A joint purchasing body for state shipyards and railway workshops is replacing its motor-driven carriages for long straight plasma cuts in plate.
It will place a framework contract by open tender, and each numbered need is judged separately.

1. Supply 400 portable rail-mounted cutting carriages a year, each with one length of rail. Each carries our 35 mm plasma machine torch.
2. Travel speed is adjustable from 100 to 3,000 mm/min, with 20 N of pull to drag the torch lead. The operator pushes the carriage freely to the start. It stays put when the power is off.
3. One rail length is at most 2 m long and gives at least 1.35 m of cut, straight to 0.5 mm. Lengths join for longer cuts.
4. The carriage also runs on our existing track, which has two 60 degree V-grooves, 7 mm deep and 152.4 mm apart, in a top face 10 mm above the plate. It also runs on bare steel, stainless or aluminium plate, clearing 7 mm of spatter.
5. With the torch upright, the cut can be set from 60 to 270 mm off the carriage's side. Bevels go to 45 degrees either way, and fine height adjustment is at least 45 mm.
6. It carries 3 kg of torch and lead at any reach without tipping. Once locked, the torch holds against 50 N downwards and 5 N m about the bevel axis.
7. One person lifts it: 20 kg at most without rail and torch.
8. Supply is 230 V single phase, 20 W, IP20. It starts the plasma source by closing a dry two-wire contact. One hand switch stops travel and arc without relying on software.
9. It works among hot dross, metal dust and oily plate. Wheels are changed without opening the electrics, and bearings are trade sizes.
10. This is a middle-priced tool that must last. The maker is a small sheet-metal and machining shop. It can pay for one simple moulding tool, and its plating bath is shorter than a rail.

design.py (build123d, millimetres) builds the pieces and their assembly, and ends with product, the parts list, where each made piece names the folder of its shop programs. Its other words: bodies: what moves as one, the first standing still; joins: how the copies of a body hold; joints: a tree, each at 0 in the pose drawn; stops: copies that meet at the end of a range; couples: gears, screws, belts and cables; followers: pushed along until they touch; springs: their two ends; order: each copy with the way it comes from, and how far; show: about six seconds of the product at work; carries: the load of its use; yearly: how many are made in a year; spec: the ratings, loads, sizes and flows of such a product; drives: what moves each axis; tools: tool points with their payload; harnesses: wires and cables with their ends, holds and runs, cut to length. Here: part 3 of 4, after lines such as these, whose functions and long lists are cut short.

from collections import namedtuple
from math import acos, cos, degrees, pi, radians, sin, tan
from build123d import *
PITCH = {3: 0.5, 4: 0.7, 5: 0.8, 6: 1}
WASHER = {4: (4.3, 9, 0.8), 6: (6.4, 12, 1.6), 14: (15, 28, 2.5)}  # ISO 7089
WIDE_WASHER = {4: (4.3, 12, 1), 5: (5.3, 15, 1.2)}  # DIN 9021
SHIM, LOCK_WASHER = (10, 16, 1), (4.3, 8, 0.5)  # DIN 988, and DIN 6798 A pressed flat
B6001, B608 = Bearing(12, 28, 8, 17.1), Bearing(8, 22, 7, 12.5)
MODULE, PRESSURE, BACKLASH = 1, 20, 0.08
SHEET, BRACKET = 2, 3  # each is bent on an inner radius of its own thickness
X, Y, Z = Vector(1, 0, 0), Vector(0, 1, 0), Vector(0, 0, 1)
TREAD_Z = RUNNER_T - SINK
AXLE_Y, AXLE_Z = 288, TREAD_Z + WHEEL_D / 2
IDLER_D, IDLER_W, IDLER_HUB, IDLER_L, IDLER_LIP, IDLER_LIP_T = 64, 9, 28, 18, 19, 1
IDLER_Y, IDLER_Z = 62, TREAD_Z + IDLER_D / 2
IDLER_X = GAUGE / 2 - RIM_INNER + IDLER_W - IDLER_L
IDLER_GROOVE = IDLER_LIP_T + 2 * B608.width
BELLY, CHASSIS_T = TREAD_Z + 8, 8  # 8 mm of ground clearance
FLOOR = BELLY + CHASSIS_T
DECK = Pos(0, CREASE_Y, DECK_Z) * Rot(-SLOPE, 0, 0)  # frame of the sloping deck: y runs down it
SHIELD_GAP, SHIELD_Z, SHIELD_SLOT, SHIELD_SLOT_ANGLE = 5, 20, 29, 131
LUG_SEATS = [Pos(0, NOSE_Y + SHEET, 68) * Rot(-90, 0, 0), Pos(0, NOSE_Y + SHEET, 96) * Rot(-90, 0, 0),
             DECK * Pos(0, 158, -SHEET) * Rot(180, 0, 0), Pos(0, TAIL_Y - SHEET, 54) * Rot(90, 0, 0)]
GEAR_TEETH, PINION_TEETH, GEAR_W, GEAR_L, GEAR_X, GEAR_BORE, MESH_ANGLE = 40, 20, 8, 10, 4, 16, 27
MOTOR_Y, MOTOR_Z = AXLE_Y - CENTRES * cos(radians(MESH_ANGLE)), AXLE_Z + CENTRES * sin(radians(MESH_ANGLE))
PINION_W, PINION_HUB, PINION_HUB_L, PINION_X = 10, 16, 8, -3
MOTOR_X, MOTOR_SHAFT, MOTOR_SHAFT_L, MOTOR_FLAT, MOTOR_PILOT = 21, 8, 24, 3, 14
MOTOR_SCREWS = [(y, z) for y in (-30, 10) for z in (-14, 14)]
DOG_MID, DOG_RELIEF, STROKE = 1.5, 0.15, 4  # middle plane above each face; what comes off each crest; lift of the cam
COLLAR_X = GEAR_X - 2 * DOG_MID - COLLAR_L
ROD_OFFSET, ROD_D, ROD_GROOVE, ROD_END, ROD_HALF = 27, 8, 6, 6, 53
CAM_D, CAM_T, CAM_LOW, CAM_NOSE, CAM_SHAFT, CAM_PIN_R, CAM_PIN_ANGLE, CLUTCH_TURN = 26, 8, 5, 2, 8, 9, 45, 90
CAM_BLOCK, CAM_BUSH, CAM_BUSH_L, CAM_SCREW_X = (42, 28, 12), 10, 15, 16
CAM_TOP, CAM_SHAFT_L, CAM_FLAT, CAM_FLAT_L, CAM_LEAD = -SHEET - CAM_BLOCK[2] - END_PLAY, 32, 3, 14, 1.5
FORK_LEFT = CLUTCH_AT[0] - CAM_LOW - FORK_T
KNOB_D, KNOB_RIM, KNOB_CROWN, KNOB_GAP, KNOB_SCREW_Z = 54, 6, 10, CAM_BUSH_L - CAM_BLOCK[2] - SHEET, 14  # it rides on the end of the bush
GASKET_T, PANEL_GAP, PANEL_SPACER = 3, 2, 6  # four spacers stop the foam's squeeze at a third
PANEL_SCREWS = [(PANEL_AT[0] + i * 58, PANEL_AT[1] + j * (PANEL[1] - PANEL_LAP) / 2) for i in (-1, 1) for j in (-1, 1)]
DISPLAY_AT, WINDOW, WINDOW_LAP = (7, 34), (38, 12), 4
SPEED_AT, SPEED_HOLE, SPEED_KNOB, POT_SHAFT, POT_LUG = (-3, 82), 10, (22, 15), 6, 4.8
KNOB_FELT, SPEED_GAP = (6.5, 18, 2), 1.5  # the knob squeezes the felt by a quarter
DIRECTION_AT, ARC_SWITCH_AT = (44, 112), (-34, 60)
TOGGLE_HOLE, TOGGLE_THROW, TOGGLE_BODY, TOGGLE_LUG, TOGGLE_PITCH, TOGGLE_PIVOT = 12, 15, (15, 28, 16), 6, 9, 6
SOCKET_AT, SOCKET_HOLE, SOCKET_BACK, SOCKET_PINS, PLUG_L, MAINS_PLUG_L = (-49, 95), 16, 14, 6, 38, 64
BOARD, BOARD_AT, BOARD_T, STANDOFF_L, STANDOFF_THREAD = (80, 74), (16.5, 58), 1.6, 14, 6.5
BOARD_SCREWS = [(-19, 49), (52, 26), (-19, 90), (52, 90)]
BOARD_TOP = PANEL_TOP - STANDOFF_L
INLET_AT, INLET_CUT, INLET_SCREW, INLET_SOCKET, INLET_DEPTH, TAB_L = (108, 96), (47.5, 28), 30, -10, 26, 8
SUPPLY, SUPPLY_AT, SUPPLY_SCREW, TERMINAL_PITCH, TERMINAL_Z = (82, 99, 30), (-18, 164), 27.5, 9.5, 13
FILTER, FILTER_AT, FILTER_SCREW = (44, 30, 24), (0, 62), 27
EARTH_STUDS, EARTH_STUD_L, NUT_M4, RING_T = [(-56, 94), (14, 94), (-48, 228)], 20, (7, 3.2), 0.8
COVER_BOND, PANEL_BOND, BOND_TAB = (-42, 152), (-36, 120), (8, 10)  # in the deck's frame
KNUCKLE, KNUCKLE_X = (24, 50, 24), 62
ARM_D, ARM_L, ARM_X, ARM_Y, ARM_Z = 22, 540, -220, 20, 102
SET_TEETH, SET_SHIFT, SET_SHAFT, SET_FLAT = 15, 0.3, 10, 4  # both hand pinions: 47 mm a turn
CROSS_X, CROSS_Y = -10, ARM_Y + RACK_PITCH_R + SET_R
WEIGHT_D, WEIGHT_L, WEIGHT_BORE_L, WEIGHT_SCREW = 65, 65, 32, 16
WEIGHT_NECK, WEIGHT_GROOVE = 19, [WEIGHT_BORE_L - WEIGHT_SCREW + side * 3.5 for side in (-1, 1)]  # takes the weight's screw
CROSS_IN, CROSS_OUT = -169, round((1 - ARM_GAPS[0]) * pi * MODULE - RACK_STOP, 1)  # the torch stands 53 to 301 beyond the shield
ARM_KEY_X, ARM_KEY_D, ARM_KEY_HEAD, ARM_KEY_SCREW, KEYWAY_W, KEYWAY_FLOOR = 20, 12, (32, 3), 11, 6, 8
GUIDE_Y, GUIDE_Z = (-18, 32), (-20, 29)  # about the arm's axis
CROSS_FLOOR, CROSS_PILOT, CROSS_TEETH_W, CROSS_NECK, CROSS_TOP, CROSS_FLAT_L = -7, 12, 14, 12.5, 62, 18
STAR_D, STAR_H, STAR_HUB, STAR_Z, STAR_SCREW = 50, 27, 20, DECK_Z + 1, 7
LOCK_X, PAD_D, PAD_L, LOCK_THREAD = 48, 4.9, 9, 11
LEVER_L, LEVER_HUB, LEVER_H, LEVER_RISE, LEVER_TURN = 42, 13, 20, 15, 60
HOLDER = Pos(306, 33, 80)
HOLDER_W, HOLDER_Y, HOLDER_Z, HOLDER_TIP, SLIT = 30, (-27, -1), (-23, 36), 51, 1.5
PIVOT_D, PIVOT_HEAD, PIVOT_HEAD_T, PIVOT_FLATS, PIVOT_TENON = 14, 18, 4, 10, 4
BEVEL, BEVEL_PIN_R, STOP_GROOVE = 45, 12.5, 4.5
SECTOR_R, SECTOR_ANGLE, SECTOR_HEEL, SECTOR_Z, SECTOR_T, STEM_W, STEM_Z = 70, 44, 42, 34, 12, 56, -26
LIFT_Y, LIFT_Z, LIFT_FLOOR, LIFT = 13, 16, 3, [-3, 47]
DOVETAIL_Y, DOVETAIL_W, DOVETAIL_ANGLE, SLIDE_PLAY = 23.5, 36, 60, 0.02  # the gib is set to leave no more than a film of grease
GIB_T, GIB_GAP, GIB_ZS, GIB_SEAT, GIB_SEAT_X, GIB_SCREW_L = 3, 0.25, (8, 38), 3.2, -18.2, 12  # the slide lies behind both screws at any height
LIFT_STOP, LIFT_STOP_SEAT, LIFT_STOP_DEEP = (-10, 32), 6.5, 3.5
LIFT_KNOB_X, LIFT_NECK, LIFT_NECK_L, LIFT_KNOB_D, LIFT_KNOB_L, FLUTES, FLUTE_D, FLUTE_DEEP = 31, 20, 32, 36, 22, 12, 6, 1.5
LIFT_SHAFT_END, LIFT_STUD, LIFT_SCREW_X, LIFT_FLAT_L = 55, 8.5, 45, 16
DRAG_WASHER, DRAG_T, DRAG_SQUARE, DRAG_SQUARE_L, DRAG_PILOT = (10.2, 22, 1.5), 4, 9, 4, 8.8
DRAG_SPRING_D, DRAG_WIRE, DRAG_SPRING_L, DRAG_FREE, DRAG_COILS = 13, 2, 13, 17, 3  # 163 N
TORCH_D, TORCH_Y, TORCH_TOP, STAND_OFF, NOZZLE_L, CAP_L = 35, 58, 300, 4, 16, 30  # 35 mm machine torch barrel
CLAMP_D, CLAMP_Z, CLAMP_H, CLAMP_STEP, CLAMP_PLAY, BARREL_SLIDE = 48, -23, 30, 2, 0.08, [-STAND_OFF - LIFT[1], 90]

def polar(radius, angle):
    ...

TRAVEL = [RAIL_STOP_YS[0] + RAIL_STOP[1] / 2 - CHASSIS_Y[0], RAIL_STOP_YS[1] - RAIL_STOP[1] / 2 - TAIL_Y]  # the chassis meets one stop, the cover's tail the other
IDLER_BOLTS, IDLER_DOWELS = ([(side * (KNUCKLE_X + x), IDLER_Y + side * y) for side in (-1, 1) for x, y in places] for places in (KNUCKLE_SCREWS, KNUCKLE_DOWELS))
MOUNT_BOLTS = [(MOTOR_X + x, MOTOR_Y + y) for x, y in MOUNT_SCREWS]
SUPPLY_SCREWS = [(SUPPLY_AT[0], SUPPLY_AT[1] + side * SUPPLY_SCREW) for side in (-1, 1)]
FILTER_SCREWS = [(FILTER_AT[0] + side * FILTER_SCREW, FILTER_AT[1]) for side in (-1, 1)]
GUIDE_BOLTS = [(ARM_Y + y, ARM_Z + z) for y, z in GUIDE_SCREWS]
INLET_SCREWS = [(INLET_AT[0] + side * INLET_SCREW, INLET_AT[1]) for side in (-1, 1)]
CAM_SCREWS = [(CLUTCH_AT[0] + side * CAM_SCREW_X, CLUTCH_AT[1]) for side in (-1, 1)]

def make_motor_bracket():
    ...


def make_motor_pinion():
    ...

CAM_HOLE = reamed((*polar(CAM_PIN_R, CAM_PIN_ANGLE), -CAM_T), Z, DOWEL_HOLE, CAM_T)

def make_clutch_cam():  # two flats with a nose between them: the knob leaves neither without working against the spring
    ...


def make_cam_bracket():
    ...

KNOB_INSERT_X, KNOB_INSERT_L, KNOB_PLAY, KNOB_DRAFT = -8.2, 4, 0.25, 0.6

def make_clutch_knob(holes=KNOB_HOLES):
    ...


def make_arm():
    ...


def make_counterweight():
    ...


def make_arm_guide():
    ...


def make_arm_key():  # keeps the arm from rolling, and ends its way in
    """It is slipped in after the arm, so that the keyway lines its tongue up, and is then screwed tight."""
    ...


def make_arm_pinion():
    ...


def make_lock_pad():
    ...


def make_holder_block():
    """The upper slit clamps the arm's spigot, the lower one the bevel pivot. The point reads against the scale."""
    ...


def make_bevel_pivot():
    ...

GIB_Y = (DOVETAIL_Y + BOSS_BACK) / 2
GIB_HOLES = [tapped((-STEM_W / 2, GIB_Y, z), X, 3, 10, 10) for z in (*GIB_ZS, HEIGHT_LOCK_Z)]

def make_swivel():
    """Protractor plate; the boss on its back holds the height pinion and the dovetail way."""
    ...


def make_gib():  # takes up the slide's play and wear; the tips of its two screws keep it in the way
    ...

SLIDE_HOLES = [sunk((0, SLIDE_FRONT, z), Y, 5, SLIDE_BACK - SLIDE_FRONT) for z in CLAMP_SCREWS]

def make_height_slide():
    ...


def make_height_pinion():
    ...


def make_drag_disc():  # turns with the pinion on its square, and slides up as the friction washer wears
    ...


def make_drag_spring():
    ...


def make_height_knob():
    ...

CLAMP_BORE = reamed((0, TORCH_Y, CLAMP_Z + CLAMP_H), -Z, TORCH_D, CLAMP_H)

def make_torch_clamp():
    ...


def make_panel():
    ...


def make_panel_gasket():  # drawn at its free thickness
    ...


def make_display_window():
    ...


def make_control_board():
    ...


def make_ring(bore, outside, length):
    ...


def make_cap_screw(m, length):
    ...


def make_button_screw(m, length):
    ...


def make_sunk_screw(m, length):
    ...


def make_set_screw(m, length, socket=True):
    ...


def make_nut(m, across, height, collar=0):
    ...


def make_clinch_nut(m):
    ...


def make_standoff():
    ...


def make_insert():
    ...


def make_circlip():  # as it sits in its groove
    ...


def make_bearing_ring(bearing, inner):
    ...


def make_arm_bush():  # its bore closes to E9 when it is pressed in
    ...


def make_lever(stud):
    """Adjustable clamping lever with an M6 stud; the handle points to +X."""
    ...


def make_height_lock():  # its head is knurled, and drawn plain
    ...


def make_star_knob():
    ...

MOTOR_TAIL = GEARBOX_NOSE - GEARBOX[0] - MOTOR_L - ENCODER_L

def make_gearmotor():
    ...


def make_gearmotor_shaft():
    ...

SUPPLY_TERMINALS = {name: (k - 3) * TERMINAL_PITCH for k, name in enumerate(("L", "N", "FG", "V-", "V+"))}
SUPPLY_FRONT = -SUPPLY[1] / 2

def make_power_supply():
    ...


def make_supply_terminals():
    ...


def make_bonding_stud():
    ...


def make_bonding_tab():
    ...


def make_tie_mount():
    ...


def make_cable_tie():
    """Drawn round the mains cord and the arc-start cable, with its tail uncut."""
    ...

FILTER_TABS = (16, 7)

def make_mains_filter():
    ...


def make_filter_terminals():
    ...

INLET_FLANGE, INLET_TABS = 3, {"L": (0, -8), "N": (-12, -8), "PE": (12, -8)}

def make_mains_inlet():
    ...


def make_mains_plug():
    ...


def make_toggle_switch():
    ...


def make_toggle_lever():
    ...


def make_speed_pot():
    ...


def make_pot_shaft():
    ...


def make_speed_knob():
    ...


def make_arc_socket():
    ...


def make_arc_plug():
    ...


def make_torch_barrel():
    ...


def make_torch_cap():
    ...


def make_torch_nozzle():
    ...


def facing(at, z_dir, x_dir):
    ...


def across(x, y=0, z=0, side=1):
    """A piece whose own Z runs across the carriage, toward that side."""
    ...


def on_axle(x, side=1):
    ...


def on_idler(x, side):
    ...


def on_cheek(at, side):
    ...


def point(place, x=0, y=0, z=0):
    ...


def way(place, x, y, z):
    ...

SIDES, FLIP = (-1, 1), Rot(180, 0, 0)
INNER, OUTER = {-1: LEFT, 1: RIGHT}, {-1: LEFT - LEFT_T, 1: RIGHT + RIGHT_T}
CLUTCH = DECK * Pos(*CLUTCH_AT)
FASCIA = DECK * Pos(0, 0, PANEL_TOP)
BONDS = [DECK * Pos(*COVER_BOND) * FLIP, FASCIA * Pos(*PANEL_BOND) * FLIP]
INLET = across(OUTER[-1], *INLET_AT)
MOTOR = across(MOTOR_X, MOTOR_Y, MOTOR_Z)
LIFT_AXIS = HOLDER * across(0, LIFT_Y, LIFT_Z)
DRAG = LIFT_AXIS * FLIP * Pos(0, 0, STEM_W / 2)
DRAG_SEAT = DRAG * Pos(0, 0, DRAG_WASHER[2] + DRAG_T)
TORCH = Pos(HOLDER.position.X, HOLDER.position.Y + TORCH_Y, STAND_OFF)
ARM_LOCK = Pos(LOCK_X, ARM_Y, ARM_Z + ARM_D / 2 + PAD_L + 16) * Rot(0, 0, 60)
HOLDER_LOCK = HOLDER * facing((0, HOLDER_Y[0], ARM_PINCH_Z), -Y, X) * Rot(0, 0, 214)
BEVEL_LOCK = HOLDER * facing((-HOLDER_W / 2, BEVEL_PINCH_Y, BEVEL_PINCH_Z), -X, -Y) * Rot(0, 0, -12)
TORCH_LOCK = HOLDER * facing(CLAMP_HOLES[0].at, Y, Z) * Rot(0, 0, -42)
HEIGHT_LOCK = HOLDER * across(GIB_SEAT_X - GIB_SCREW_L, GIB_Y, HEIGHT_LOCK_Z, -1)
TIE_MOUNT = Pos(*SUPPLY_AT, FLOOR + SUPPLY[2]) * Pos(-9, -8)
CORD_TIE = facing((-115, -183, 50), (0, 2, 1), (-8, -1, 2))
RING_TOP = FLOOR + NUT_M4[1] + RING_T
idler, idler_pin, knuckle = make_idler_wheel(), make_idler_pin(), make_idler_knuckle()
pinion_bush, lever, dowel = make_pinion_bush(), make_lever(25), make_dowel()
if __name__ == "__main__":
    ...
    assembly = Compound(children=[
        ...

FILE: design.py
        CLUTCH * Pos(0, 0, -SHEET - CAM_BLOCK[2]) * make_cam_bracket(),  # Cam bracket-1
        CLUTCH * Pos(0, 0, -SHEET - CAM_BLOCK[2]) * make_ring(CAM_SHAFT, CAM_BUSH, CAM_BUSH_L),  # Cam bush-1
        *[DECK * Pos(*p) * make_button_screw(4, 12) for p in CAM_SCREWS],  # Cam bracket screw
        CLUTCH * Pos(0, 0, CAM_TOP) * make_clutch_cam(),  # Clutch cam-1
        CLUTCH * Pos(0, 0, CAM_TOP) * Pos(CAM_HOLE.at) * dowel,  # Stop pin-1
        CLUTCH * Pos(0, 0, KNOB_GAP) * make_clutch_knob(),  # Clutch knob-1
        CLUTCH * across(KNOB_INSERT_X, 0, KNOB_GAP + KNOB_SCREW_Z, -1) * make_insert(),  # Knob insert-1
        CLUTCH * across(-CAM_FLAT - 5, 0, KNOB_GAP + KNOB_SCREW_Z, -1) * make_set_screw(4, 5),  # Short set screw-1

        Pos(MOTOR_X, MOTOR_Y, FLOOR) * make_motor_bracket(),  # Motor bracket-1
        *[Pos(*p, FLOOR + BRACKET) * make_ring(*WASHER[6]) for p in MOUNT_BOLTS],  # Washer
        *[Pos(*p, FLOOR + BRACKET + WASHER[6][2]) * make_cap_screw(6, 12) for p in MOUNT_BOLTS],  # Bracket screw
        MOTOR * make_gearmotor(),  # Gearmotor-1
        MOTOR * make_gearmotor_shaft(),  # Gearmotor shaft-1
        *[MOTOR * Pos(*p, -BRACKET) * FLIP * make_button_screw(4, 10) for p in MOTOR_SCREWS],  # Motor screw
        across(PINION_X, MOTOR_Y, MOTOR_Z) * make_motor_pinion(),  # Motor pinion-1
        Pos(PINION_X + PINION_HUB_L / 2, MOTOR_Y, MOTOR_Z + MOTOR_FLAT + 5) * make_set_screw(4, 5),  # Short set screw-2

        *[Pos(side * KNUCKLE_X, IDLER_Y, FLOOR) * Rot(0, 0, 90 - 90 * side) * knuckle for side in SIDES],  # Idler knuckle
        *[Pos(*p, FLOOR + KNUCKLE[2]) * make_cap_screw(6, 30) for p in IDLER_BOLTS],  # Knuckle screw
        *[on_idler(KNUCKLE_X, side) * idler_pin for side in SIDES],  # Idler pin
        *[on_idler(IDLER_X, side) * idler for side in SIDES],  # Idler wheel
        *[on_idler(IDLER_X + IDLER_LIP_T + k * B608.width, side) * make_bearing_ring(B608, False) for side in SIDES for k in (0, 1)],  # Idler bearing outer ring
        *[on_idler(IDLER_X + IDLER_LIP_T + k * B608.width, side) * make_bearing_ring(B608, True) for side in SIDES for k in (0, 1)],  # Idler bearing inner ring
        *[on_idler(IDLER_X + IDLER_GROOVE, side) * make_circlip() for side in SIDES],  # Idler circlip
        *[on_idler(IDLER_X + IDLER_GROOVE, side) * make_ring(*WIDE_WASHER[4]) for side in SIDES],  # Idler washer
        *[on_idler(IDLER_X + IDLER_GROOVE + WIDE_WASHER[4][2], side) * make_button_screw(4, 8) for side in SIDES],  # Idler screw

        Pos(0, ARM_Y, ARM_Z) * make_arm_guide(),  # Arm guide-1
        *[on_cheek(p, -1) * make_sunk_screw(6, 30) for p in GUIDE_BOLTS],  # Long guide screw
        *[on_cheek(p, 1) * make_sunk_screw(6, 20) for p in GUIDE_BOLTS],  # Guide screw
        *[across(INNER[side], ARM_Y, ARM_Z, side) * make_arm_bush() for side in SIDES],  # Arm bush
        Pos(ARM_KEY_X, ARM_Y, ARM_Z + GUIDE_Z[0]) * make_arm_key(),  # Arm key-1
        *[Pos(ARM_KEY_X, ARM_Y + side * ARM_KEY_SCREW, ARM_Z + GUIDE_Z[0] - ARM_KEY_HEAD[1]) * FLIP * make_button_screw(4, 10) for side in SIDES],  # Key screw
        across(ARM_X, ARM_Y, ARM_Z) * make_arm(),  # Arm-1
        across(ARM_X + WEIGHT_BORE_L, ARM_Y, ARM_Z) * make_counterweight(),  # Counterweight-1
        facing((ARM_X + WEIGHT_BORE_L - WEIGHT_SCREW, ARM_Y + WEIGHT_NECK / 2 + 20, ARM_Z), Y, X) * make_set_screw(6, 20),  # Weight screw-1
        Pos(CROSS_X, CROSS_Y, ARM_Z + CROSS_FLOOR) * Rot(0, 0, -90) * make_arm_pinion(),  # Arm pinion-1
        Pos(CROSS_X, CROSS_Y, ARM_Z + GUIDE_Z[1]) * pinion_bush,  # Pinion bush-1
        Pos(CROSS_X, CROSS_Y, STAR_Z) * make_star_knob(),  # Arm knob-1
        facing((CROSS_X, CROSS_Y + SET_FLAT + 6, STAR_Z + STAR_SCREW), Y, X) * make_set_screw(4, 6),  # Set screw-1
        Pos(LOCK_X, ARM_Y, ARM_Z + ARM_D / 2) * make_lock_pad(),  # Lock pad-1
        ARM_LOCK * make_lever(16),  # Arm lever-1

        HOLDER * make_holder_block(),  # Holder block-1
        *[place * lever for place in (HOLDER_LOCK, BEVEL_LOCK, TORCH_LOCK)],  # Clamp lever
        HOLDER * facing((0, HOLDER_Y[0], 0), Y, X) * make_bevel_pivot(),  # Bevel pivot-1
        HOLDER * facing((0, HOLDER_Y[0], 0), -Y, X) * make_sunk_screw(6, 40),  # Pivot screw-1
        HOLDER * facing((0, 0, 0), -Y, X) * make_ring(PIVOT_D + 0.2, 20, -HOLDER_Y[1]),  # Pivot washer-1
        HOLDER * make_swivel(),  # Swivel-1
        HOLDER * facing((0, -4, -BEVEL_PIN_R), Y, X) * dowel,  # Stop pin-2
        HOLDER * make_height_slide(),  # Height slide-1
        HOLDER * make_gib(),  # Gib-1
        *[HOLDER * across(GIB_SEAT_X - GIB_SCREW_L, GIB_Y, z, -1) * make_set_screw(3, GIB_SCREW_L) for z in GIB_ZS],  # Gib screw
        *[HOLDER * facing(hole.at, -X, Z) * make_nut(3, 5.5, 1.5) for hole in GIB_HOLES[:-1]],  # Gib nut
        HEIGHT_LOCK * make_height_lock(),  # Height lock-1
        HOLDER * facing((LIFT_STOP[0], LIFT_STOP_SEAT, LIFT_STOP[1]), -Y, X) * make_cap_screw(4, 20),  # Slide stop screw-1
        LIFT_AXIS * Pos(0, 0, LIFT_FLOOR - SHIM[2]) * make_ring(*SHIM),  # Pinion shim-1
        LIFT_AXIS * make_height_pinion(),  # Height pinion-1
        LIFT_AXIS * Pos(0, 0, STEM_W / 2) * pinion_bush,  # Pinion bush-2
        LIFT_AXIS * Pos(0, 0, LIFT_KNOB_X) * make_height_knob(),  # Height knob-1
        LIFT_AXIS * facing((0, -SET_FLAT - 6, LIFT_SCREW_X), -Y, X) * make_set_screw(4, 6),  # Set screw-2
        DRAG * make_ring(*DRAG_WASHER),  # Drag washer-1
        DRAG * Pos(0, 0, DRAG_WASHER[2]) * make_drag_disc(),  # Drag disc-1
        DRAG_SEAT * make_drag_spring(),  # Drag spring-1
        DRAG_SEAT * Pos(0, 0, DRAG_SPRING_L) * make_ring(*WIDE_WASHER[5]),  # Thrust washer-1
        DRAG_SEAT * Pos(0, 0, DRAG_SPRING_L + WIDE_WASHER[5][2]) * make_button_screw(5, 10),  # Drag screw-1
        HOLDER * make_torch_clamp(),  # Torch clamp-1
        *[HOLDER * facing(hole.at, -Y, X) * make_sunk_screw(5, 16) for hole in SLIDE_HOLES],  # Clamp screw
        TORCH * make_torch_barrel(),  # Torch barrel-1
        TORCH * make_torch_cap(),  # Torch cap-1
        TORCH * make_torch_nozzle(),  # Torch nozzle-1

        Pos(*SUPPLY_AT, FLOOR) * make_power_supply(),  # Power supply-1
        Pos(*SUPPLY_AT, FLOOR) * make_supply_terminals(),  # Supply terminals-1
        *[Pos(*p, BELLY) * FLIP * make_sunk_screw(3, 12) for p in SUPPLY_SCREWS],  # Supply screw
        TIE_MOUNT * make_tie_mount(),  # Tie mount-1
        Pos(*FILTER_AT, FLOOR) * make_mains_filter(),  # Mains filter-1
        Pos(*FILTER_AT, FLOOR + FILTER[2]) * make_filter_terminals(),  # Filter terminals-1
        *[Pos(*p, FLOOR + 1) * make_button_screw(4, 8) for p in FILTER_SCREWS],  # Filter screw
        INLET * make_mains_inlet(),  # Mains inlet-1
        *[across(OUTER[-1] - INLET_FLANGE, *p, -1) * make_button_screw(3, 8) for p in INLET_SCREWS],  # Inlet screw
        INLET * make_mains_plug(),  # Mains plug-1
        *[Pos(*p, BELLY + EARTH_STUD_L) * make_set_screw(4, EARTH_STUD_L, False) for p in EARTH_STUDS],  # Earth stud
        *[Pos(*p, z) * make_nut(4, *NUT_M4) for z in (FLOOR, RING_TOP + LOCK_WASHER[2]) for p in EARTH_STUDS],  # Earth nut
        *[Pos(*p, RING_TOP) * make_ring(*LOCK_WASHER) for p in EARTH_STUDS],  # Lock washer
        *[place * make_bonding_stud() for place in BONDS],  # Bonding stud
        *[place * Pos(0, 0, SHEET) * make_bonding_tab() for place in BONDS],  # Bonding tab
        *[place * Pos(0, 0, SHEET + RING_T) * make_ring(*LOCK_WASHER) for place in BONDS],  # Lock washer
        *[place * Pos(0, 0, SHEET + RING_T + LOCK_WASHER[2]) * make_nut(4, *NUT_M4) for place in BONDS],  # Bonding nut

        DECK * make_panel_gasket(),  # Panel gasket-1
        *[DECK * Pos(*p) * make_ring(3.2, PANEL_SPACER, PANEL_GAP) for p in PANEL_SCREWS],  # Panel spacer
        DECK * Pos(0, 0, PANEL_GAP) * make_panel(),  # Panel-1
        *[DECK * Pos(*p, -SHEET) * FLIP * make_clinch_nut(3) for p in PANEL_SCREWS],  # Panel nut
        *[FASCIA * Pos(*p) * make_button_screw(3, 10) for p in PANEL_SCREWS],  # Panel screw
        DECK * Pos(*DISPLAY_AT, PANEL_GAP - SHEET) * make_display_window(),  # Display window-1
        *[FASCIA * Pos(*p) * FLIP * make_standoff() for p in BOARD_SCREWS],  # Standoff
        DECK * Pos(*BOARD_AT, BOARD_TOP - BOARD_T) * make_control_board(),  # Control board-1
        *[DECK * Pos(*p, BOARD_TOP - BOARD_T) * FLIP * make_button_screw(3, 6) for p in BOARD_SCREWS],  # Board screw
        DECK * Pos(*SPEED_AT, BOARD_TOP) * make_speed_pot(),  # Speed potentiometer-1
        DECK * Pos(*SPEED_AT, BOARD_TOP) * make_pot_shaft(),  # Potentiometer shaft-1
        FASCIA * Pos(*SPEED_AT) * make_ring(*KNOB_FELT),  # Knob felt-1
        FASCIA * Pos(*SPEED_AT, SPEED_GAP) * make_speed_knob(),  # Speed knob-1
        *[FASCIA * Pos(*p) * make_toggle_switch() for p in (DIRECTION_AT, ARC_SWITCH_AT)],  # Toggle switch
        *[FASCIA * Pos(*p, TOGGLE_PIVOT) * make_toggle_lever() for p in (DIRECTION_AT, ARC_SWITCH_AT)],  # Toggle lever
        *[FASCIA * Pos(*p) * make_nut(TOGGLE_HOLE, 16, 4, 4) for p in (DIRECTION_AT, ARC_SWITCH_AT)],  # Toggle boot nut
        FASCIA * Pos(*SOCKET_AT) * make_arc_socket(),  # Arc socket-1
        FASCIA * Pos(*SOCKET_AT, -SHEET) * Rot(180, 0, 30) * make_nut(SOCKET_HOLE, 19, 3),  # Socket nut-1
        FASCIA * Pos(*SOCKET_AT, 2) * make_arc_plug(),  # Arc plug-1
        CORD_TIE * make_cable_tie(),  # Cable tie-1
    ])


# ---------------------------------------------------------------- Parts list
def copies(name, last, first=1):
    return [f"{name}-{k}" for k in range(first, last + 1)]


def thread(d, start, end, male=False, pitch=None):
    return {"male": male, "d": d, "pitch": pitch or PITCH[d], "from": list(start), "to": list(end)}


def made(name, material, finish):
    return name, {"folder": name.lower().replace(" ", "_"), "material": material, "finish": finish}


def bought(name, what, finish=None, **more):
    return name, {"bought": what, **({"finish": finish} if finish else {}), **more}


S235, DC01, C45, CRMO, FREE_CUT = "mild steel S235", "steel DC01", "steel C45", "alloy steel 42CrMo4", "free-cutting steel 11SMnPb30"
AL6061, AL7075, BRONZE = "aluminium 6061-T6", "aluminium 7075-T6", "phosphor bronze"
BLACK, ZINC, DARK = "#1d1f21 paint", "zinc steel", "blackened steel"
RED, ANODISED = "#c4162f anodised aluminium", "#26282b anodised aluminium"
GEARMOTOR = "worm gear motor 24 V DC 12 W, 3500 rpm, 140:1, 1.5 N m, with two-channel encoder"
TORCH_UNIT = "plasma machine torch, 35 mm barrel"
TOGGLE = "toggle switch ON-OFF-ON, silver contacts, 28 V DC 10 A, M12 bush"
SUPPLY_UNIT, FILTER_UNIT = "enclosed power supply 85-264 V AC to 24 V DC 35 W", "mains filter 250 V 3 A, can earthed by its feet"
POT = "potentiometer 10k linear, 9 mm, upright, 6 mm D shaft 15 long"

PIECES = dict([
    made("Runner", S235, "zinc paint"), made("Rail tie", S235, "zinc paint"),  # too long for the plating bath
    made("Rail stop", S235, ZINC),
    made("Chassis", S235, ZINC), made("Lower guard", DC01, BLACK), made("Cleat", AL6061, "aluminium"),
    made("Left cheek", S235, BLACK), made("Right cheek", AL6061, BLACK), made("Arch liner", "galvanised steel DX51D", ZINC),
    made("Cover", DC01, BLACK), made("Cover lug", DC01, BLACK),
    made("Handle", AL6061, ANODISED), made("Handle clip", "PA12", "white plastic"),
    made("Heat shield", DC01, ZINC), made("Shield spacer", "stainless steel 303", "stainless steel"),
    made("Drive axle", C45, "steel"), made("Bearing block", AL6061, "aluminium"), made("Drive wheel", CRMO, "nickel"), made("End washer", FREE_CUT, ZINC),
    made("Axle gear", C45, DARK), made("Dog collar", CRMO, DARK), made("Clutch spring", "spring steel", "steel"),
    made("Clutch fork", S235, ZINC), made("Fork rod", C45, "steel"), made("Cam bracket", AL6061, "aluminium"), made("Clutch cam", CRMO, DARK),
    made("Clutch knob", "PA6-GF30", "#ee3a34 plastic"), made("Motor bracket", DC01, ZINC), made("Motor pinion", CRMO, DARK),
    made("Idler knuckle", C45, ZINC), made("Idler pin", CRMO, "steel"), made("Idler wheel", CRMO, "nickel"),
    made("Arm guide", AL6061, "aluminium"), made("Arm key", BRONZE, "bronze"), made("Arm", AL7075, RED), made("Counterweight", FREE_CUT, BLACK),
    made("Arm pinion", C45, DARK), made("Pinion bush", BRONZE, "bronze"), made("Lock pad", "brass C360", "brass"),

    made("Holder block", AL6061, RED), made("Bevel pivot", BRONZE, "bronze"), made("Swivel", AL6061, RED), made("Height slide", AL7075, RED),
    made("Gib", "brass C360", "brass"), made("Drag disc", FREE_CUT, DARK), made("Drag spring", "spring steel", "steel"),
    made("Height pinion", C45, DARK), made("Height knob", AL6061, RED), made("Torch clamp", AL6061, RED),
    made("Panel", "aluminium 5052-H32", ANODISED), made("Panel gasket", "foam", "black rubber"),
    made("Display window", "acrylic", "#ff4a4a plastic"), made("Control board", "FR4", "green"),

    bought("Guard screw", "ISO7380 M4x8"), bought("Cleat screw", "ISO4762 M5x25"), bought("Cheek screw", "ISO10642 M5x16", DARK),
    bought("Lug nut", "CLINCH M4"), bought("Cover screw", "ISO10642 M4x12", DARK), bought("Handle screw", "ISO10642 M6x20", DARK),
    bought("Long cheek screw", "ISO10642 M5x25", DARK), bought("Long cover screw", "ISO10642 M4x20", DARK),
    bought("Long handle screw", "ISO10642 M6x30", DARK), bought("Long guide screw", "ISO10642 M6x30", DARK),
    bought("Rail stop screw", "ISO10642 M6x16"), bought("Rail pin", "ISO2338 5x20"), bought("Chassis dowel", "ISO2338 4x12"),
    bought("Shield screw", "ISO7380 M4x14", ZINC), bought("Block screw", "ISO4762 M6x20"), bought("Wheel screw", "ISO10642 M4x12", ZINC),
    bought("Axle bearing outer ring", "BEARING 6001"), bought("Axle bearing inner ring", "BEARING 6001"),
    bought("Idler bearing outer ring", "BEARING 608"), bought("Idler bearing inner ring", "BEARING 608"),
    bought("Idler circlip", "circlip for bores DIN 472 22 x 1", DARK, material="spring steel", grams=1.1),
    bought("Felt ring", "felt ring 16 x 29 x 2", "grey felt", material="felt", grams=0.3),
    bought("Knob felt", "felt ring 6.5 x 18 x 2", "black felt", material="felt", grams=0.15),
    bought("Wheel key", "parallel key DIN 6885 A 3x3x8", "steel", material=C45, grams=0.7),
    bought("Collar key", "parallel key DIN 6885 A 5x5x14", "steel", material=C45, grams=2.5),
    bought("Gear bush", "wrapped bronze bush 14 x 16 x 10", "bronze", material=BRONZE, grams=4.1),
    bought("Cam bush", "wrapped bronze bush 8 x 10 x 15", "bronze", material=BRONZE, grams=3.6),
    bought("Arm bush", "flanged bronze bush 22 x 25 x 15", "bronze", material=BRONZE, grams=20),
    bought("Axle clip", "DIN6799 10"), bought("Rod clip", "DIN6799 6"), bought("Stop pin", "ISO2338 4x12"),
    bought("Spring seat", "ISO7089 M14"), bought("Cam bracket screw", "ISO7380 M4x12", DARK), bought("Knob insert", "INSERT M4x4"),
    bought("Short set screw", "ISO4026 M4x5"), bought("Set screw", "ISO4026 M4x6"), bought("Weight screw", "ISO4026 M6x20"),
    bought("Washer", "ISO7089 M6"), bought("Bracket screw", "ISO4762 M6x12"), bought("Motor screw", "ISO7380 M4x10"),
    bought("Idler washer", "wide washer 4.3 x 12 x 1", ZINC, material=DC01, grams=0.8), bought("Idler screw", "ISO7380 M4x8"),
    bought("Key screw", "ISO7380 M4x10"), bought("Knuckle screw", "ISO4762 M6x30"), bought("Guide screw", "ISO10642 M6x20", DARK),
    bought("Gearmotor", GEARMOTOR, ZINC, material="zinc", grams=370, threads=[thread(4, (*p, 0), (*p, 8)) for p in MOTOR_SCREWS]),
    bought("Gearmotor shaft", GEARMOTOR, "steel", material=C45, grams=20),
    bought("Arm knob", "lobed knob 50 mm, steel bush with 10 mm bore", "black plastic", material="PA6-GF30", grams=42,
           threads=[thread(4, (0, STAR_HUB / 2, STAR_SCREW), (0, SET_SHAFT / 2, STAR_SCREW))]),
    bought("Arm lever", "adjustable clamping lever M6x16", BLACK, material="zinc", grams=30, threads=[thread(6, (0, 0, 0), (0, 0, -16), True)]),
    bought("Clamp lever", "adjustable clamping lever M6x25", BLACK, material="zinc", grams=32, threads=[thread(6, (0, 0, 0), (0, 0, -25), True)]),
    bought("Pivot screw", "ISO10642 M6x40", DARK), bought("Slide stop screw", "ISO4762 M4x20", DARK), bought("Clamp screw", "ISO10642 M5x16"),
    bought("Pivot washer", "fibre washer 14 x 20 x 1", "#7a2a20 plastic", material="phenolic laminate", grams=0.2),
    bought("Pinion shim", "shim washer 10 x 16 x 1", "steel", material="spring steel", grams=1),
    bought("Drag washer", "friction washer of brake lining 10.2 x 22 x 1.5", "#3a2f28 plastic", material="phenolic laminate", grams=0.7),
    bought("Thrust washer", "wide washer 5.3 x 15 x 1.2", DARK, material=DC01, grams=1.5), bought("Drag screw", "ISO7380 M5x10", DARK),
    bought("Gib screw", "ISO4026 M3x12"), bought("Gib nut", "ISO4035 M3", DARK),
    bought("Height lock", "knurled thumb screw M3x12, 12 mm head", ZINC, material=FREE_CUT, grams=5.6, threads=[thread(3, (0, 0, 0), (0, 0, -GIB_SCREW_L), True)]),
    bought("Torch barrel", TORCH_UNIT, "chrome", material="stainless steel 304", grams=780),
    bought("Torch cap", TORCH_UNIT, "brass", material="brass C360", grams=90), bought("Torch nozzle", TORCH_UNIT, "copper", material="copper", grams=30),
    bought("Power supply", SUPPLY_UNIT, "aluminium", material="aluminium 5052-H32", grams=215,
           threads=[thread(3, (0, side * SUPPLY_SCREW, 0), (0, side * SUPPLY_SCREW, 5)) for side in SIDES]),
    bought("Supply terminals", SUPPLY_UNIT, "black plastic", material="PA6 V0", grams=15),
    bought("Mains filter", FILTER_UNIT, ZINC, material=DC01, grams=60), bought("Filter terminals", FILTER_UNIT, "black plastic", material="PA6 V0", grams=5),
    bought("Bonding stud", "STUD M4x10", DARK), bought("Bonding nut", "ISO4032 M4"),
    bought("Bonding tab", "earth tab 6.3 x 0.8 for an M4 stud", "brass", material="brass C260", grams=0.8),
    bought("Mains inlet", "IEC C14 inlet 250 V with two-pole power switch and T2A fuse", "black plastic", material="PA6 V0", grams=30),
    bought("Mains plug", "IEC C13 locking connector 250 V 10 A, moulded on its cord", "black plastic", material="PVC", grams=28),
    bought("Supply screw", "ISO10642 M3x12"), bought("Filter screw", "ISO7380 M4x8"), bought("Inlet screw", "ISO7380 M3x8", DARK),
    bought("Earth stud", "ROD M4x20"), bought("Earth nut", "ISO4032 M4"),
    bought("Lock washer", "toothed lock washer 4.3 x 8 x 0.5", ZINC, material="spring steel", grams=0.14),
    bought("Tie mount", "adhesive cable tie mount 13 x 13", "white plastic", material="PA6", grams=0.4),
    bought("Cable tie", "cable tie 100 x 4.8", "white plastic", material="PA6", grams=0.7),
    bought("Panel nut", "CLINCH M3"), bought("Panel screw", "ISO7380 M3x10"), bought("Board screw", "ISO7380 M3x6"),
    bought("Panel spacer", "spacer ring 3.2 x 6 x 2", "nickel", material="brass C360", grams=0.35),
    bought("Standoff", "blind self-clinching standoff M3, 14 long", ZINC, material=FREE_CUT, grams=1.2,
           threads=[thread(3, (0, 0, STANDOFF_L), (0, 0, STANDOFF_L - STANDOFF_THREAD))]),
    bought("Speed potentiometer", POT, ZINC, material="zinc", grams=4), bought("Potentiometer shaft", POT, "aluminium", material=AL6061, grams=2),
    bought("Speed knob", "push-on knob 22 mm for a 6 mm D shaft", "black plastic", material="ABS", grams=5),
    bought("Toggle switch", TOGGLE, "black plastic", material="bakelite", grams=18, threads=[thread(12, (0, 0, -SHEET), (0, 0, 9), True, 0.75)]),
    bought("Toggle lever", TOGGLE, "nickel", material="brass C360", grams=4),
    bought("Toggle boot nut", "sealing boot nut M12x0.75 for a toggle switch", DARK, material="brass C360", grams=4, threads=[thread(12, (0, 0, 0), (0, 0, 8), pitch=0.75)]),
    bought("Arc socket", "circular panel socket GX16, 2 pins, 125 V 5 A", "nickel", material="zinc", grams=11,
           threads=[thread(16, (0, 0, -10), (0, 0, 0), True, 1), thread(16, (0, 0, 2), (0, 0, 8), True, 1)]),
    bought("Socket nut", "panel nut M16x1", "nickel", material="brass C360", grams=3, threads=[thread(16, (0, 0, 0), (0, 0, 3), pitch=1)]),
    bought("Arc plug", "circular cable plug GX16, 2 pins, 125 V 5 A", BLACK, material="zinc", grams=18, threads=[thread(16, (0, 0, 0), (0, 0, 6), pitch=1)]),
])


# ---------------------------------------------------------------- Order of assembly
def put(names, come_from=None, travel=40):
    return {"put": [names] if isinstance(names, str) else names, **({} if come_from is None else {"from": list(come_from), "travel": travel})}


def group(name, *steps):
    return {"group": name, "steps": list(steps)}


def each_side(name):
    return [put(f"{name}-1", -X), put(f"{name}-2", X)]


def bonding(k):
    return [put(f"Bonding stud-{k}", UP), put(f"Bonding tab-{k}", -UP), put(f"Lock washer-{k + 3}", -UP), put(f"Bonding nut-{k}", -UP)]


def named_in(steps):
    return [name for step in steps for name in (named_in(step["steps"]) if "steps" in step else step["put"]) if name[0] != "@"]


UP, HANDS = Vector(way(DECK, 0, 0, 1)), ((1, -X), (2, X))
LUG_HANDS = list(enumerate((side * X for side in SIDES for _ in LUG_SEATS), 1))
DRAG_STACK = ["Drag washer-1", "Drag disc-1", "Drag spring-1", "Thrust washer-1", "Drag screw-1"]
RAIL_STEPS = [put("Runner-1"), put(copies("Rail tie", 6), Z), put("Runner-2", X), put("Rail pin-1", Y), put("Rail pin-2", -Y),
              put(copies("Rail stop", 2), Z), put(copies("Rail stop screw", 4), Z)]
# Medium threadlocker goes on the wheel, idler, key, drag, pivot and motor screws, the slide's stop screw and every set screw but the gib's.
# Lithium grease goes on the gears, the face teeth, the collar's bore and groove, both ends of the fork rod, the cam, the racks and the dovetail.
# The drag washer, the rims and the rail stay dry. The cover goes on with the clutch knob at "engaged".
ORDER = [
    *RAIL_STEPS,
    *(group(f"bearing block {k}", put(f"Bearing block-{k}"), put([f"Axle bearing outer ring-{k}", f"Axle bearing inner ring-{k}"], out), put(f"Felt ring-{k}", out))
      for k, out in HANDS),
    group("gear", put("Axle gear-1"), put("Gear bush-1", X)),
    group("drive axle", put("Drive axle-1"), put("Collar key-1", Y), put("Axle clip-2", -Y), put("@gear", X, 100), put("Axle clip-3", -Y),
          put("Dog collar-1", -X, 110), put("Clutch spring-1", -X, 90), put("Spring seat-1", -X, 70), put("Axle clip-1", -Y), put("Clutch fork-1", Y, 90),
          put("Fork rod-1", X, 90), put(copies("Rod clip", 2), Z), put("@bearing block 1", -X), put("@bearing block 2", X), put(copies("Wheel key", 2), Y)),
    *(step for k, out in HANDS for step in (
        group(f"idler wheel {k}", put(f"Idler wheel-{k}"), *(put([f"Idler bearing outer ring-{n}", f"Idler bearing inner ring-{n}"], out) for n in (2 * k - 1, 2 * k)),
              put(f"Idler circlip-{k}", out)),
        group(f"idler {k}", put(f"Idler knuckle-{k}"), put(f"Idler pin-{k}", out)))),
    group("motor", put(["Gearmotor-1", "Gearmotor shaft-1"]), put("Motor bracket-1", -X), put(copies("Motor screw", 4), -X), put("Motor pinion-1", -X),
          put("Short set screw-2", Z)),
    group("guide", put("Arm guide-1"), *each_side("Arm bush"), put("Arm-1", X, 330), put("Arm key-1", -Z), put(copies("Key screw", 2), -Z)),
    group("cam", put("Clutch cam-1"), put("Stop pin-1", -UP)),
    group("cam bracket", put("Cam bracket-1"), put("Cam bush-1", -UP)),
    *(group(f"lug {k}", put(f"Cover lug-{k}"), put(f"Lug nut-{k}", -out, 20)) for k, out in LUG_HANDS),
    group("clutch knob", put("Clutch knob-1"), put("Knob insert-1", -X)),
    group("cover", put("Cover-1"), *(put(f"@lug {k}", out) for k, out in LUG_HANDS), put(copies("Panel nut", 4), -UP),
          put("@cam bracket", -UP), put(copies("Cam bracket screw", 2), UP), put("@cam", -UP, 50),
          put("@clutch knob", UP), put("Short set screw-1", -X, 20), *bonding(1)),
    group("board", put("Control board-1"), put(["Speed potentiometer-1", "Potentiometer shaft-1"], UP)),
    group("panel", put("Panel-1"), put(copies("Standoff", 4), UP), put("Display window-1", -UP), *bonding(2),
          *(put([f"Toggle switch-{k}", f"Toggle lever-{k}"], -UP, 50) for k in (1, 2)), put(copies("Toggle boot nut", 2), UP), put("Arc socket-1", UP),
          put("Socket nut-1", -UP), put("@board", -UP), put(copies("Board screw", 4), -UP), put("Knob felt-1", UP), put("Speed knob-1", UP)),
    group("slide", put("Height slide-1"), put("Torch clamp-1", Y), put(copies("Clamp screw", 2), -Y), put("Clamp lever-3", Y)),
    group("holder", put("Swivel-1"), put("Stop pin-2", -Y), put("Pinion shim-1", X), put("@slide", Z, 130), put("Slide stop screw-1", -Y),
          put("Gib-1", Z, 90), put(copies("Gib screw", 2), -X), put(copies("Gib nut", 2), -X), put("Height lock-1", -X),
          put("Height pinion-1", X, 110), put("Pinion bush-2", X, 60),
          *(put(name, -X) for name in DRAG_STACK), put("Height knob-1", X), put("Set screw-2", -Z),
          put("Pivot washer-1", -Y), put("Holder block-1", -Y), put("Bevel pivot-1", -Y, 50), put("Pivot screw-1", -Y, 60),
          put("Clamp lever-2", -X), put("Clamp lever-1", -Y)),
    group("carriage", put("Chassis-1"), put(copies("Chassis dowel", 8), Z), put("Lower guard-1", Z), put(copies("Guard screw", 4), Z),
          put("@drive axle", Z, 100), put(copies("Block screw", 4), Z), put("@idler 1", Z, 80), put("@idler 2", Z, 80),
          put(copies("Knuckle screw", 4), Z), {"put": ["@motor"], "path": [[0, -25, 0], [0, 0, 90]]}, put(copies("Washer", 2), Z), put(copies("Bracket screw", 2), Z),
          put(["Power supply-1", "Supply terminals-1"], -X, 100), put(copies("Supply screw", 2), -Z), put("Tie mount-1", Z),
          put(copies("Cleat", 2), Z), put(copies("Cleat screw", 4), Z),
          put(["Mains filter-1", "Filter terminals-1"], Z), put(copies("Filter screw", 2), Z), put(copies("Earth stud", 3), Z), put(copies("Earth nut", 3), Z),
          put("Arch liner-1", -X), put("Left cheek-1", -X), put(copies("Long cheek screw", 3), -X), put("Mains inlet-1", -X, 60), put(copies("Inlet screw", 2), -X),
          put(copies("Lock washer", 3), Z, 35), put(copies("Earth nut", 6, 4), Z, 35),
          put("@guide", X, 170), put(copies("Long guide screw", 2), -X),
          put("Arch liner-2", X), put("Right cheek-1", X, 260), put(copies("Cheek screw", 3), X), put(copies("Guide screw", 2), X),
          *each_side("Drive wheel"), *each_side("End washer"), *each_side("Wheel screw"),
          put("@idler wheel 1", -X), put("@idler wheel 2", X), *each_side("Idler washer"), *each_side("Idler screw"),
          put("Arm pinion-1", Z, 70), put("Pinion bush-1", Z, 60), put("Lock pad-1", Z),
          put("@cover", Z, 170), put(copies("Long cover screw", 4), -X), put(copies("Cover screw", 4), X), put("Panel gasket-1", UP), put(copies("Panel spacer", 4), UP),
          put("@panel", UP, 45), put(copies("Panel screw", 4), UP),
          put("Arm knob-1", Z), put("Set screw-1", Y, 20), put("Arm lever-1", Z),
          put("Handle-1", Z), put("Long handle screw-1", -X), put("Handle screw-1", X), put("Handle clip-1", Z, 60),
          put(copies("Shield spacer", 4), X), {"put": ["Heat shield-1"], "path": [[5, 0, 0], [0, *polar(-80, SHIELD_SLOT_ANGLE)]]}, put(copies("Shield screw", 4), X),
          put("Counterweight-1", -X, 50), put("Weight screw-1", Y), put("@holder", X, 90)),
    put("@carriage", Z, 60), put(["Torch barrel-1", "Torch cap-1", "Torch nozzle-1"], Z, 170), put("Mains plug-1", -X), put("Arc plug-1", UP),
    {"put": ["Cable tie-1"], "in_place": "tied"},
]

# ---------------------------------------------------------------- What moves as one
MOVING = {
    "axle": ["Drive axle-1", "Collar key-1", "Spring seat-1", "Clutch spring-1", *copies("Axle clip", 3),
             *(name for piece in ("Drive wheel", "Wheel key", "End washer", "Wheel screw", "Axle bearing inner ring") for name in copies(piece, 2))],
    "gear": ["Axle gear-1", "Gear bush-1"],
    "collar": ["Dog collar-1"],
    "fork": ["Clutch fork-1", "Fork rod-1", *copies("Rod clip", 2)],
    "clutch knob": ["Clutch cam-1", "Stop pin-1", "Clutch knob-1", "Knob insert-1", "Short set screw-1"],
    "motor shaft": ["Gearmotor shaft-1", "Motor pinion-1", "Short set screw-2"],
    "left idler": ["Idler wheel-1", "Idler circlip-1", *copies("Idler bearing outer ring", 2)],
    "right idler": ["Idler wheel-2", "Idler circlip-2", *copies("Idler bearing outer ring", 4, 3)],
    "arm": ["Arm-1", "Counterweight-1", "Weight screw-1", "Holder block-1", "Clamp lever-1"],
    "arm knob": ["Arm pinion-1", "Arm knob-1", "Set screw-1"],
    "arm lever": ["Arm lever-1"],
    "bevel lever": ["Clamp lever-2"],
    "swivel": ["Swivel-1", "Bevel pivot-1", "Pivot screw-1", "Pivot washer-1", "Stop pin-2", "Slide stop screw-1", "Pinion bush-2", "Pinion shim-1",
               "Gib-1", *copies("Gib screw", 2), *copies("Gib nut", 2)],
    "height knob": ["Height pinion-1", "Height knob-1", "Set screw-2", *DRAG_STACK],
    "slide": ["Height slide-1", "Torch clamp-1", *copies("Clamp screw", 2)],
    "torch lever": ["Clamp lever-3"],
    "height lock": ["Height lock-1"],
    "torch": ["Torch barrel-1", "Torch cap-1", "Torch nozzle-1"],
    "speed knob": ["Potentiometer shaft-1", "Speed knob-1"],
    "direction lever": ["Toggle lever-1"],
    "arc lever": ["Toggle lever-2"],
}
RAIL = named_in(RAIL_STEPS)
CARRIAGE = [name for name in named_in(ORDER) if name not in sum(MOVING.values(), RAIL)]


# ---------------------------------------------------------------- Wiring
def end(on, by, place, at, out, **pins):
    """Where wires end on a bought unit, in that unit's frame."""
    return {"on": on, "by": by, "at": point(place, *at), "out": way(place, *out), **({"pins": {k: point(place, *p) for k, p in pins.items()}} if pins else {})}


def socket(ref):
    return {"board": "Control board-1", "ref": ref}


def inlet_tabs(*names):
    tabs = {name: (INLET_TABS[name][0], INLET_TABS[name][1] - 3, INLET_DEPTH + TAB_L / 2) for name in names}
    return end("Mains inlet-1", "flag 6.3", INLET, sum(map(Vector, tabs.values()), Vector()) / len(tabs), -Y, **tabs)


def filter_tabs(side):
    x, y, z = side * FILTER_TABS[0], FILTER_TABS[1], FILTER[2] + TAB_L
    return end("Filter terminals-1", "spade 6.3", Pos(*FILTER_AT, FLOOR), (x, 0, z), Z, L=(x, y, z), N=(x, -y, z))


def terminals(*names):
    ways = {name: (SUPPLY_TERMINALS[name], SUPPLY_FRONT + 1, TERMINAL_Z) for name in names}
    return end("Supply terminals-1", "ferrule", Pos(*SUPPLY_AT, FLOOR), sum(map(Vector, ways.values()), Vector()) / len(ways), -Y, **ways)


def earth_ring(k, out):
    return end(f"Earth stud-{k}", "ring M4", Pos(*EARTH_STUDS[k - 1], FLOOR), (0, 0, NUT_M4[1]), out) | {"row": [0, 0, 1]}


def toggle_lugs(k, at, out):
    z = -SHEET - TOGGLE_BODY[2] - TOGGLE_LUG
    return end(f"Toggle switch-{k}", "solder", FASCIA * Pos(*at), (0, 0, z), out, **{str(n + 2): (0, n * TOGGLE_PITCH, z) for n in (-1, 0, 1)})


def loom(name, after, a, b, via, wires=(), cables=(), holds=(), **run):
    """A harness with two ends; each wire is (net, pin at a, pin at b, size and colour, amps)."""
    return {"name": name, "after": after, "ends": {"a": a, "b": b}, "holds": dict(holds), "runs": [{"via": ["a", *via, "b"], **run}],
            "wires": [[net, f"a.{p}", f"b.{q}", *rest] for net, p, q, *rest in wires], "cables": [{"from": "a", "to": "b", **cable} for cable in cables]}


def trailing(at, out):  # the lead is dragged along, and goes on to the wall (3 m) or the plasma source (6.5 m); it is cut short here
    return {"by": "open", "body": "carriage", "at": at, "out": out}


# Rails:    115-230 V AC, 0.4 A at most, from the cord through the inlet's switch and T2A fuse and the filter to the supply; earth on its own stud.
#           24 V DC, 1.5 A, from the supply to J1 and the 2 A fuse F1. 5 V DC, 0.5 A, from the converter U2.
# Motor:    24 V, 0.7 A, limited to 1.5 A, on the bridge U3 through J2; the bridge also brakes it, and the worm holds it.
# Encoder:  5 V, two channels, by a screened cable to J3 and the controller's interrupt pins.
# Stop:     the direction switch on J4 carries the 24 V of the bridge and of the cutting arc's relay, so its middle position cuts both without the controller.
# Controls: the arc switch on J5 lies in series with the relay's coil (cut, off, test); the speed potentiometer is on the board.
# Arc:      the dry contact of the relay K1, 3 mm from all other copper, through J6, the panel socket and the arc-start cable.
MAINS_PAIR = [("L", "L", "L", "0.75 mm2 brown", 0.4), ("N", "N", "N", "0.75 mm2 blue", 0.4)]
EARTH_WIRE = "0.75 mm2 green-yellow"
HARNESSES = [
    loom("Mains", "Inlet screw-1", inlet_tabs("L", "N"), filter_tabs(1), [115, [-48, 98, 68], [-25, 84, 80], [5, 66, 88]], MAINS_PAIR, cover="sleeve"),
    loom("Earth", "Inlet screw-1", inlet_tabs("PE"), earth_ring(1, X), [80, [-56, 116, 62], [-52, 100, 48]], [("PE", "PE", 1, EARTH_WIRE)]),
    loom("Filtered mains", "Filter screw-1", filter_tabs(-1), terminals("L", "N"), [85, [-22, 72, 76], [-32, 88, 56], [-42, 98, 40]], MAINS_PAIR, cover="sleeve"),
    loom("Supply earth", "Earth nut-1", terminals("FG"), earth_ring(2, -X), [50, [-26, 97, 31]], [("PE", "FG", 1, EARTH_WIRE)]),
    {"name": "Bonding", "after": "Earth nut-1",
     "ends": {"chassis": earth_ring(3, X), **{name: end(f"Bonding tab-{k + 1}", "spade 6.3", BONDS[k], (BOND_TAB[0] - RING_T / 2, 0, BOND_TAB[1]), Z)
                                              for k, name in enumerate(("cover", "panel"))}},
     "runs": [["chassis", 125, [-18, 226, 48], [-12, 216, 66], [-28, 208, 68], "cover"], ["cover", 85, [-50, 204, 68], [-46, 182, 70], "panel"]],
     "wires": [["PE", "chassis.1", "cover.1", EARTH_WIRE], ["PE", "cover.1", "panel.1", EARTH_WIRE]]},  # both share the cover's crimp
    loom("24 V", "Filter screw-1", terminals("V-", "V+"), socket("J1"), [135, [-8, 100, 42], [20, 98, 48], [46, 100, 66]],
         [("+24V", "V+", 1, "AWG20 red", 1.5), ("GND", "V-", 2, "AWG20 black", 1.5)], cover="twisted"),
    loom("Motor", "Bracket screw-1", end("Gearmotor-1", "lead", MOTOR, (MOTOR_TAIL, -5, 22), -X), socket("J2"), [100, [44, 130, 48], [54, 114, 56], [54, 120, 80]],
         [("MOTOR1", 1, 1, "AWG22 red", 1.5), ("MOTOR2", 2, 2, "AWG22 black", 1.5)], cover="twisted"),
    # The screen ends on pin 5 of J3, and is not listed as a core
    loom("Encoder", "Filter screw-1", end("Gearmotor-1", "lead", MOTOR, (MOTOR_TAIL, 3, 10), -X), socket("J3"),
         [120, [26, 124, 64], [0, 118, 62], [-26, 126, 61], "tie", 130, [-24, 186, 64], [0, 180, 68], [12, 156, 70]],
         holds={"tie": {"tie": "Tie mount-1", "at": point(TIE_MOUNT, z=6), "along": [0, 1, 0]}},
         cables=[{"kind": "4x0.08 screened cable", "d": 3.4, "cores": [["+5V", "1", "1", "brown", 0.02], ["GND", "2", "2", "white", 0.02],
                                                                       ["ENC_A", "3", "3", "green", 0.01], ["ENC_B", "4", "4", "yellow", 0.01]]}]),
    loom("Direction switch", "Board screw-1", toggle_lugs(1, DIRECTION_AT, -Z), socket("J4"), [35],
         [("FORWARD", 1, 1, "AWG22 white", 1.5), ("FUSED", 2, 2, "AWG22 red", 1.5), ("REVERSE", 3, 3, "AWG22 grey", 1.5)]),
    loom("Arc switch", "Board screw-1", toggle_lugs(2, ARC_SWITCH_AT, -Z), socket("J5"), [35],
         [("VM", 1, 1, "AWG24 orange", 0.01), ("ARC", 2, 2, "AWG24 violet", 0.01), ("FUSED", 3, 3, "AWG24 red", 0.01)]),
    loom("Arc contact", "Board screw-1", end("Arc socket-1", "solder", FASCIA * Pos(*SOCKET_AT), (0, 0, -SOCKET_BACK), -Z) | {"row": [1, 0, 0], "pitch": SOCKET_PINS},
         socket("J6"), [85], [("ARC1", 1, 1, "AWG20 yellow", 0.5), ("ARC2", 2, 2, "AWG20 yellow", 0.5)], cover="twisted"),
    # This lead comes with the torch, and the white tie goes round it as well as round the cords
    {"name": "Torch lead",
     "ends": {"torch": end("Torch barrel-1", "lead", TORCH, (0, 0, TORCH_TOP - STAND_OFF), Z), "source": trailing([-104, -600, 12], [0, 1, 0])},
     "holds": {"cuff": {"at": [282, 56, 380], "along": [-0.48, -0.62, 0.62]}},
     "runs": [{"via": ["torch", 95, "cuff"], "cover": "white spiral"},
              {"via": ["cuff", 1005, [225, -5, 410], [160, -60, 380], [90, -110, 295], [20, -165, 185], [-45, -240, 85], [-88, -350, 26], "source"], "cover": "sleeve"}],
     "cables": [{"kind": "blue PU hose 10x6.5", "d": 10, "from": "torch", "to": "source"},
                {"kind": "white 2x10 flex torch cable", "d": 10, "from": "torch", "to": "source",
                 "cores": [["ELECTRODE", "1", "1", "white", 40], ["PILOT", "2", "2", "red 1.5 mm2", 5]]}]},
    {"name": "Cords", "after": "Arc plug-1",
     "ends": {"mains": end("Mains inlet-1", "C13", INLET, (INLET_SOCKET, 0, -INLET_FLANGE - MAINS_PLUG_L), -Z) | {"drawn": "Mains plug-1"},
              "start": end("Arc socket-1", "M17 2", FASCIA * Pos(*SOCKET_AT), (0, 0, 2 + PLUG_L), Z) | {"drawn": "Arc plug-1"},  # M17 stands for GX16
              "away": trailing([-215, -430, 6], [0.3, 1, 0])},
     "holds": {"tie": {"by": "Cable tie-1", "at": point(CORD_TIE), "along": way(CORD_TIE, *Z), "after": "Cable tie-1"}},
     "runs": [["mains", 400, [-205, 90, 108], [-222, 55, 138], [-210, 15, 146], [-160, -80, 100], "tie"],
              ["start", 470, [-59, 165, 214], [-69, 140, 240], [-78, 85, 232], [-90, 10, 182], [-100, -80, 110], "tie"], ["tie", 276, [-165, -280, 16], "away"]],
     "cables": [{"kind": "3x1.0 rubber cable", "d": 7, "from": "mains", "to": "away",
                 "cores": [["L", "1", "1", "brown", 0.4], ["N", "2", "2", "blue", 0.4], ["PE", "3", "3", "green-yellow", 0]]},
                {"kind": "2x0.5 rubber cable", "d": 5, "from": "start", "to": "away", "cores": [["ARC1", "1", "4", "brown", 0.5], ["ARC2", "2", "5", "blue", 0.5]]}]},
]


def joint(name, kind, on, moves, place, axis=(0, 0, 1), **more):
    return {"name": name, "type": kind, "on": on, "moves": moves, "at": point(place), "axis": way(place, *axis), **more}


MM_A_DEGREE = pi * MODULE * SET_TEETH / 360

product = {
    "name": "Rail-mounted plasma cutting carriage",
    "yearly": 400,
    "pieces": PIECES,
    "bodies": {"rail": RAIL, "carriage": CARRIAGE, **MOVING},
    "joins": [
        *([tie, runner, "weld"] for tie in copies("Rail tie", 6) for runner in copies("Runner", 2)),  # MIG fillets, in a jig
        *([lug, "Cover-1", "weld"] for lug in copies("Cover lug", 8)),  # spot welds
        # Clinch nuts, standoffs and bonding studs hold by the sheet that flows into their undercuts, which are not drawn
        *([f"Lug nut-{k}", f"Cover lug-{k}", "press"] for k in range(1, 9)),
        *([nut, "Cover-1", "press"] for nut in copies("Panel nut", 4)),
        *([post, "Panel-1", "press"] for post in copies("Standoff", 4)),
        # The axle's outer rings are a push fit in H7 seats, and lie outboard of the shoulders of the two blocks
        *(pair for k in (1, 2) for pair in (
            [f"Axle bearing outer ring-{k}", f"Bearing block-{k}", "press"], [f"Axle bearing inner ring-{k}", "Drive axle-1", "press"],
            [f"Felt ring-{k}", f"Bearing block-{k}", "press"], [f"Idler pin-{k}", f"Idler knuckle-{k}", "press"], [f"Arm bush-{k}", "Arm guide-1", "press"])),
        *([f"Idler bearing outer ring-{k}", f"Idler wheel-{(k + 1) // 2}", "press"] for k in range(1, 5)),
        *([f"Idler circlip-{k}", f"Idler wheel-{k}", "snap"] for k in (1, 2)),
        *([pin, "Chassis-1", "press"] for pin in copies("Chassis dowel", 8)), *([f"Rail pin-{k}", f"Runner-{k}", "press"] for k in (1, 2)),
        ["Gear bush-1", "Axle gear-1", "press"], ["Cam bush-1", "Cam bracket-1", "press"], ["Stop pin-1", "Clutch cam-1", "press"],
        ["Stop pin-2", "Swivel-1", "press"],
        ["Knob insert-1", "Clutch knob-1", "press"],  # melted in, and held by its knurl
        ["Mains plug-1", "Mains inlet-1", "press"],  # pushed in by hand, and held by its own latch
        ["Pinion bush-1", "Arm guide-1", "press"], ["Pinion bush-2", "Swivel-1", "press"], ["Speed knob-1", "Potentiometer shaft-1", "press"],
        ["Holder block-1", "Arm-1", "clamp"],  # with its lever slack it turns on the spigot to set the torch plumb, or comes off
        ["Handle clip-1", "Handle-1", "snap"], ["Display window-1", "Panel-1", "glue"], ["Speed potentiometer-1", "Control board-1", "solder"],
        ["Tie mount-1", "Power supply-1", "glue"], ["Bonding stud-1", "Cover-1", "press"], ["Bonding stud-2", "Panel-1", "press"],
    ],
    "joints": [
        # It rolls on four V-rimmed wheels. A bar across each rail end stops it; with the clutch in and the power off, the worm holds the carriage.
        joint("travel", "slide", "rail", "carriage", Pos(0, (AXLE_Y + IDLER_Y) / 2, TREAD_Z), Y, range=TRAVEL, lifts_off=True),
        joint("axle", "hinge", "carriage", "axle", on_axle(0)),
        joint("gear", "hinge", "carriage", "gear", on_axle(GEAR_X)),
        joint("motor", "hinge", "carriage", "motor shaft", MOTOR),
        joint("left idler", "hinge", "carriage", "left idler", on_idler(IDLER_X, -1)),
        joint("right idler", "hinge", "carriage", "right idler", on_idler(IDLER_X, 1)),
        joint("clutch", "hinge", "carriage", "clutch knob", CLUTCH, -Z, range=[0, CLUTCH_TURN], holds_by=["Clutch fork-1", "Clutch cam-1"]),
        joint("fork", "slide", "carriage", "fork", on_axle(FORK_LEFT) * Pos(ROD_OFFSET, 0, 0), -Z, range=[0, STROKE + 1]),
        joint("collar", "slide", "axle", "collar", on_axle(COLLAR_X), -Z, range=[0, STROKE + 1]),
        # Each lever frees its clamp within the turn that is given, and can be screwed right out
        joint("arm lock", "screw", "carriage", "arm lever", ARM_LOCK, range=[0, LEVER_TURN], pitch=PITCH[6]),
        joint("cross", "slide", "carriage", "arm", across(0, ARM_Y, ARM_Z), range=[CROSS_IN, CROSS_OUT], after={"arm lock": LEVER_TURN}, holds_by=["Lock pad-1", "Arm-1"]),
        joint("arm knob", "hinge", "carriage", "arm knob", Pos(CROSS_X, CROSS_Y, STAR_Z)),
        joint("bevel lock", "screw", "arm", "bevel lever", BEVEL_LOCK, range=[0, LEVER_TURN], pitch=PITCH[6]),
        joint("bevel", "hinge", "arm", "swivel", HOLDER, Y, range=[-BEVEL, BEVEL], after={"bevel lock": LEVER_TURN}, holds_by=["Holder block-1", "Bevel pivot-1"]),
        joint("height lock", "screw", "swivel", "height lock", HEIGHT_LOCK, range=[0, LEVER_TURN], pitch=PITCH[3]),
        # The spring's 163 N on the lining and the shim drag with 0.6 N m; 3 kg on the slide asks 0.25. A tenth of wear or heat changes it by 2.5%.
        joint("height", "slide", "swivel", "slide", HOLDER * Pos(0, DOVETAIL_Y, LIFT_Z), range=LIFT, after={"height lock": LEVER_TURN}, holds_by=["Drag washer-1", "Swivel-1"]),
        joint("height knob", "hinge", "swivel", "height knob", LIFT_AXIS, holds_by=["Drag washer-1", "Swivel-1"]),
        joint("torch lock", "screw", "slide", "torch lever", TORCH_LOCK, range=[0, LEVER_TURN], pitch=PITCH[6]),
        # A 45 degree bevel wants the barrel 30 lower in its clamp. The plate ends its way down.
        joint("barrel", "slide", "slide", "torch", HOLDER * Pos(CLAMP_BORE.at), range=BARREL_SLIDE, after={"torch lock": LEVER_TURN, "height": LIFT[1]}, comes_out=True,
              holds_by=["Torch clamp-1", "Torch barrel-1"]),
        joint("speed", "hinge", "carriage", "speed knob", FASCIA * Pos(*SPEED_AT), -Z, range=[-150, 150]),
        joint("direction", "hinge", "carriage", "direction lever", FASCIA * Pos(*DIRECTION_AT, TOGGLE_PIVOT), -X, range=[-TOGGLE_THROW, TOGGLE_THROW],
              holds_by=["Toggle switch-1", "Toggle lever-1"]),
        joint("arc", "hinge", "carriage", "arc lever", FASCIA * Pos(*ARC_SWITCH_AT, TOGGLE_PIVOT), -X, range=[-TOGGLE_THROW, TOGGLE_THROW],
              holds_by=["Toggle switch-2", "Toggle lever-2"]),
    ],
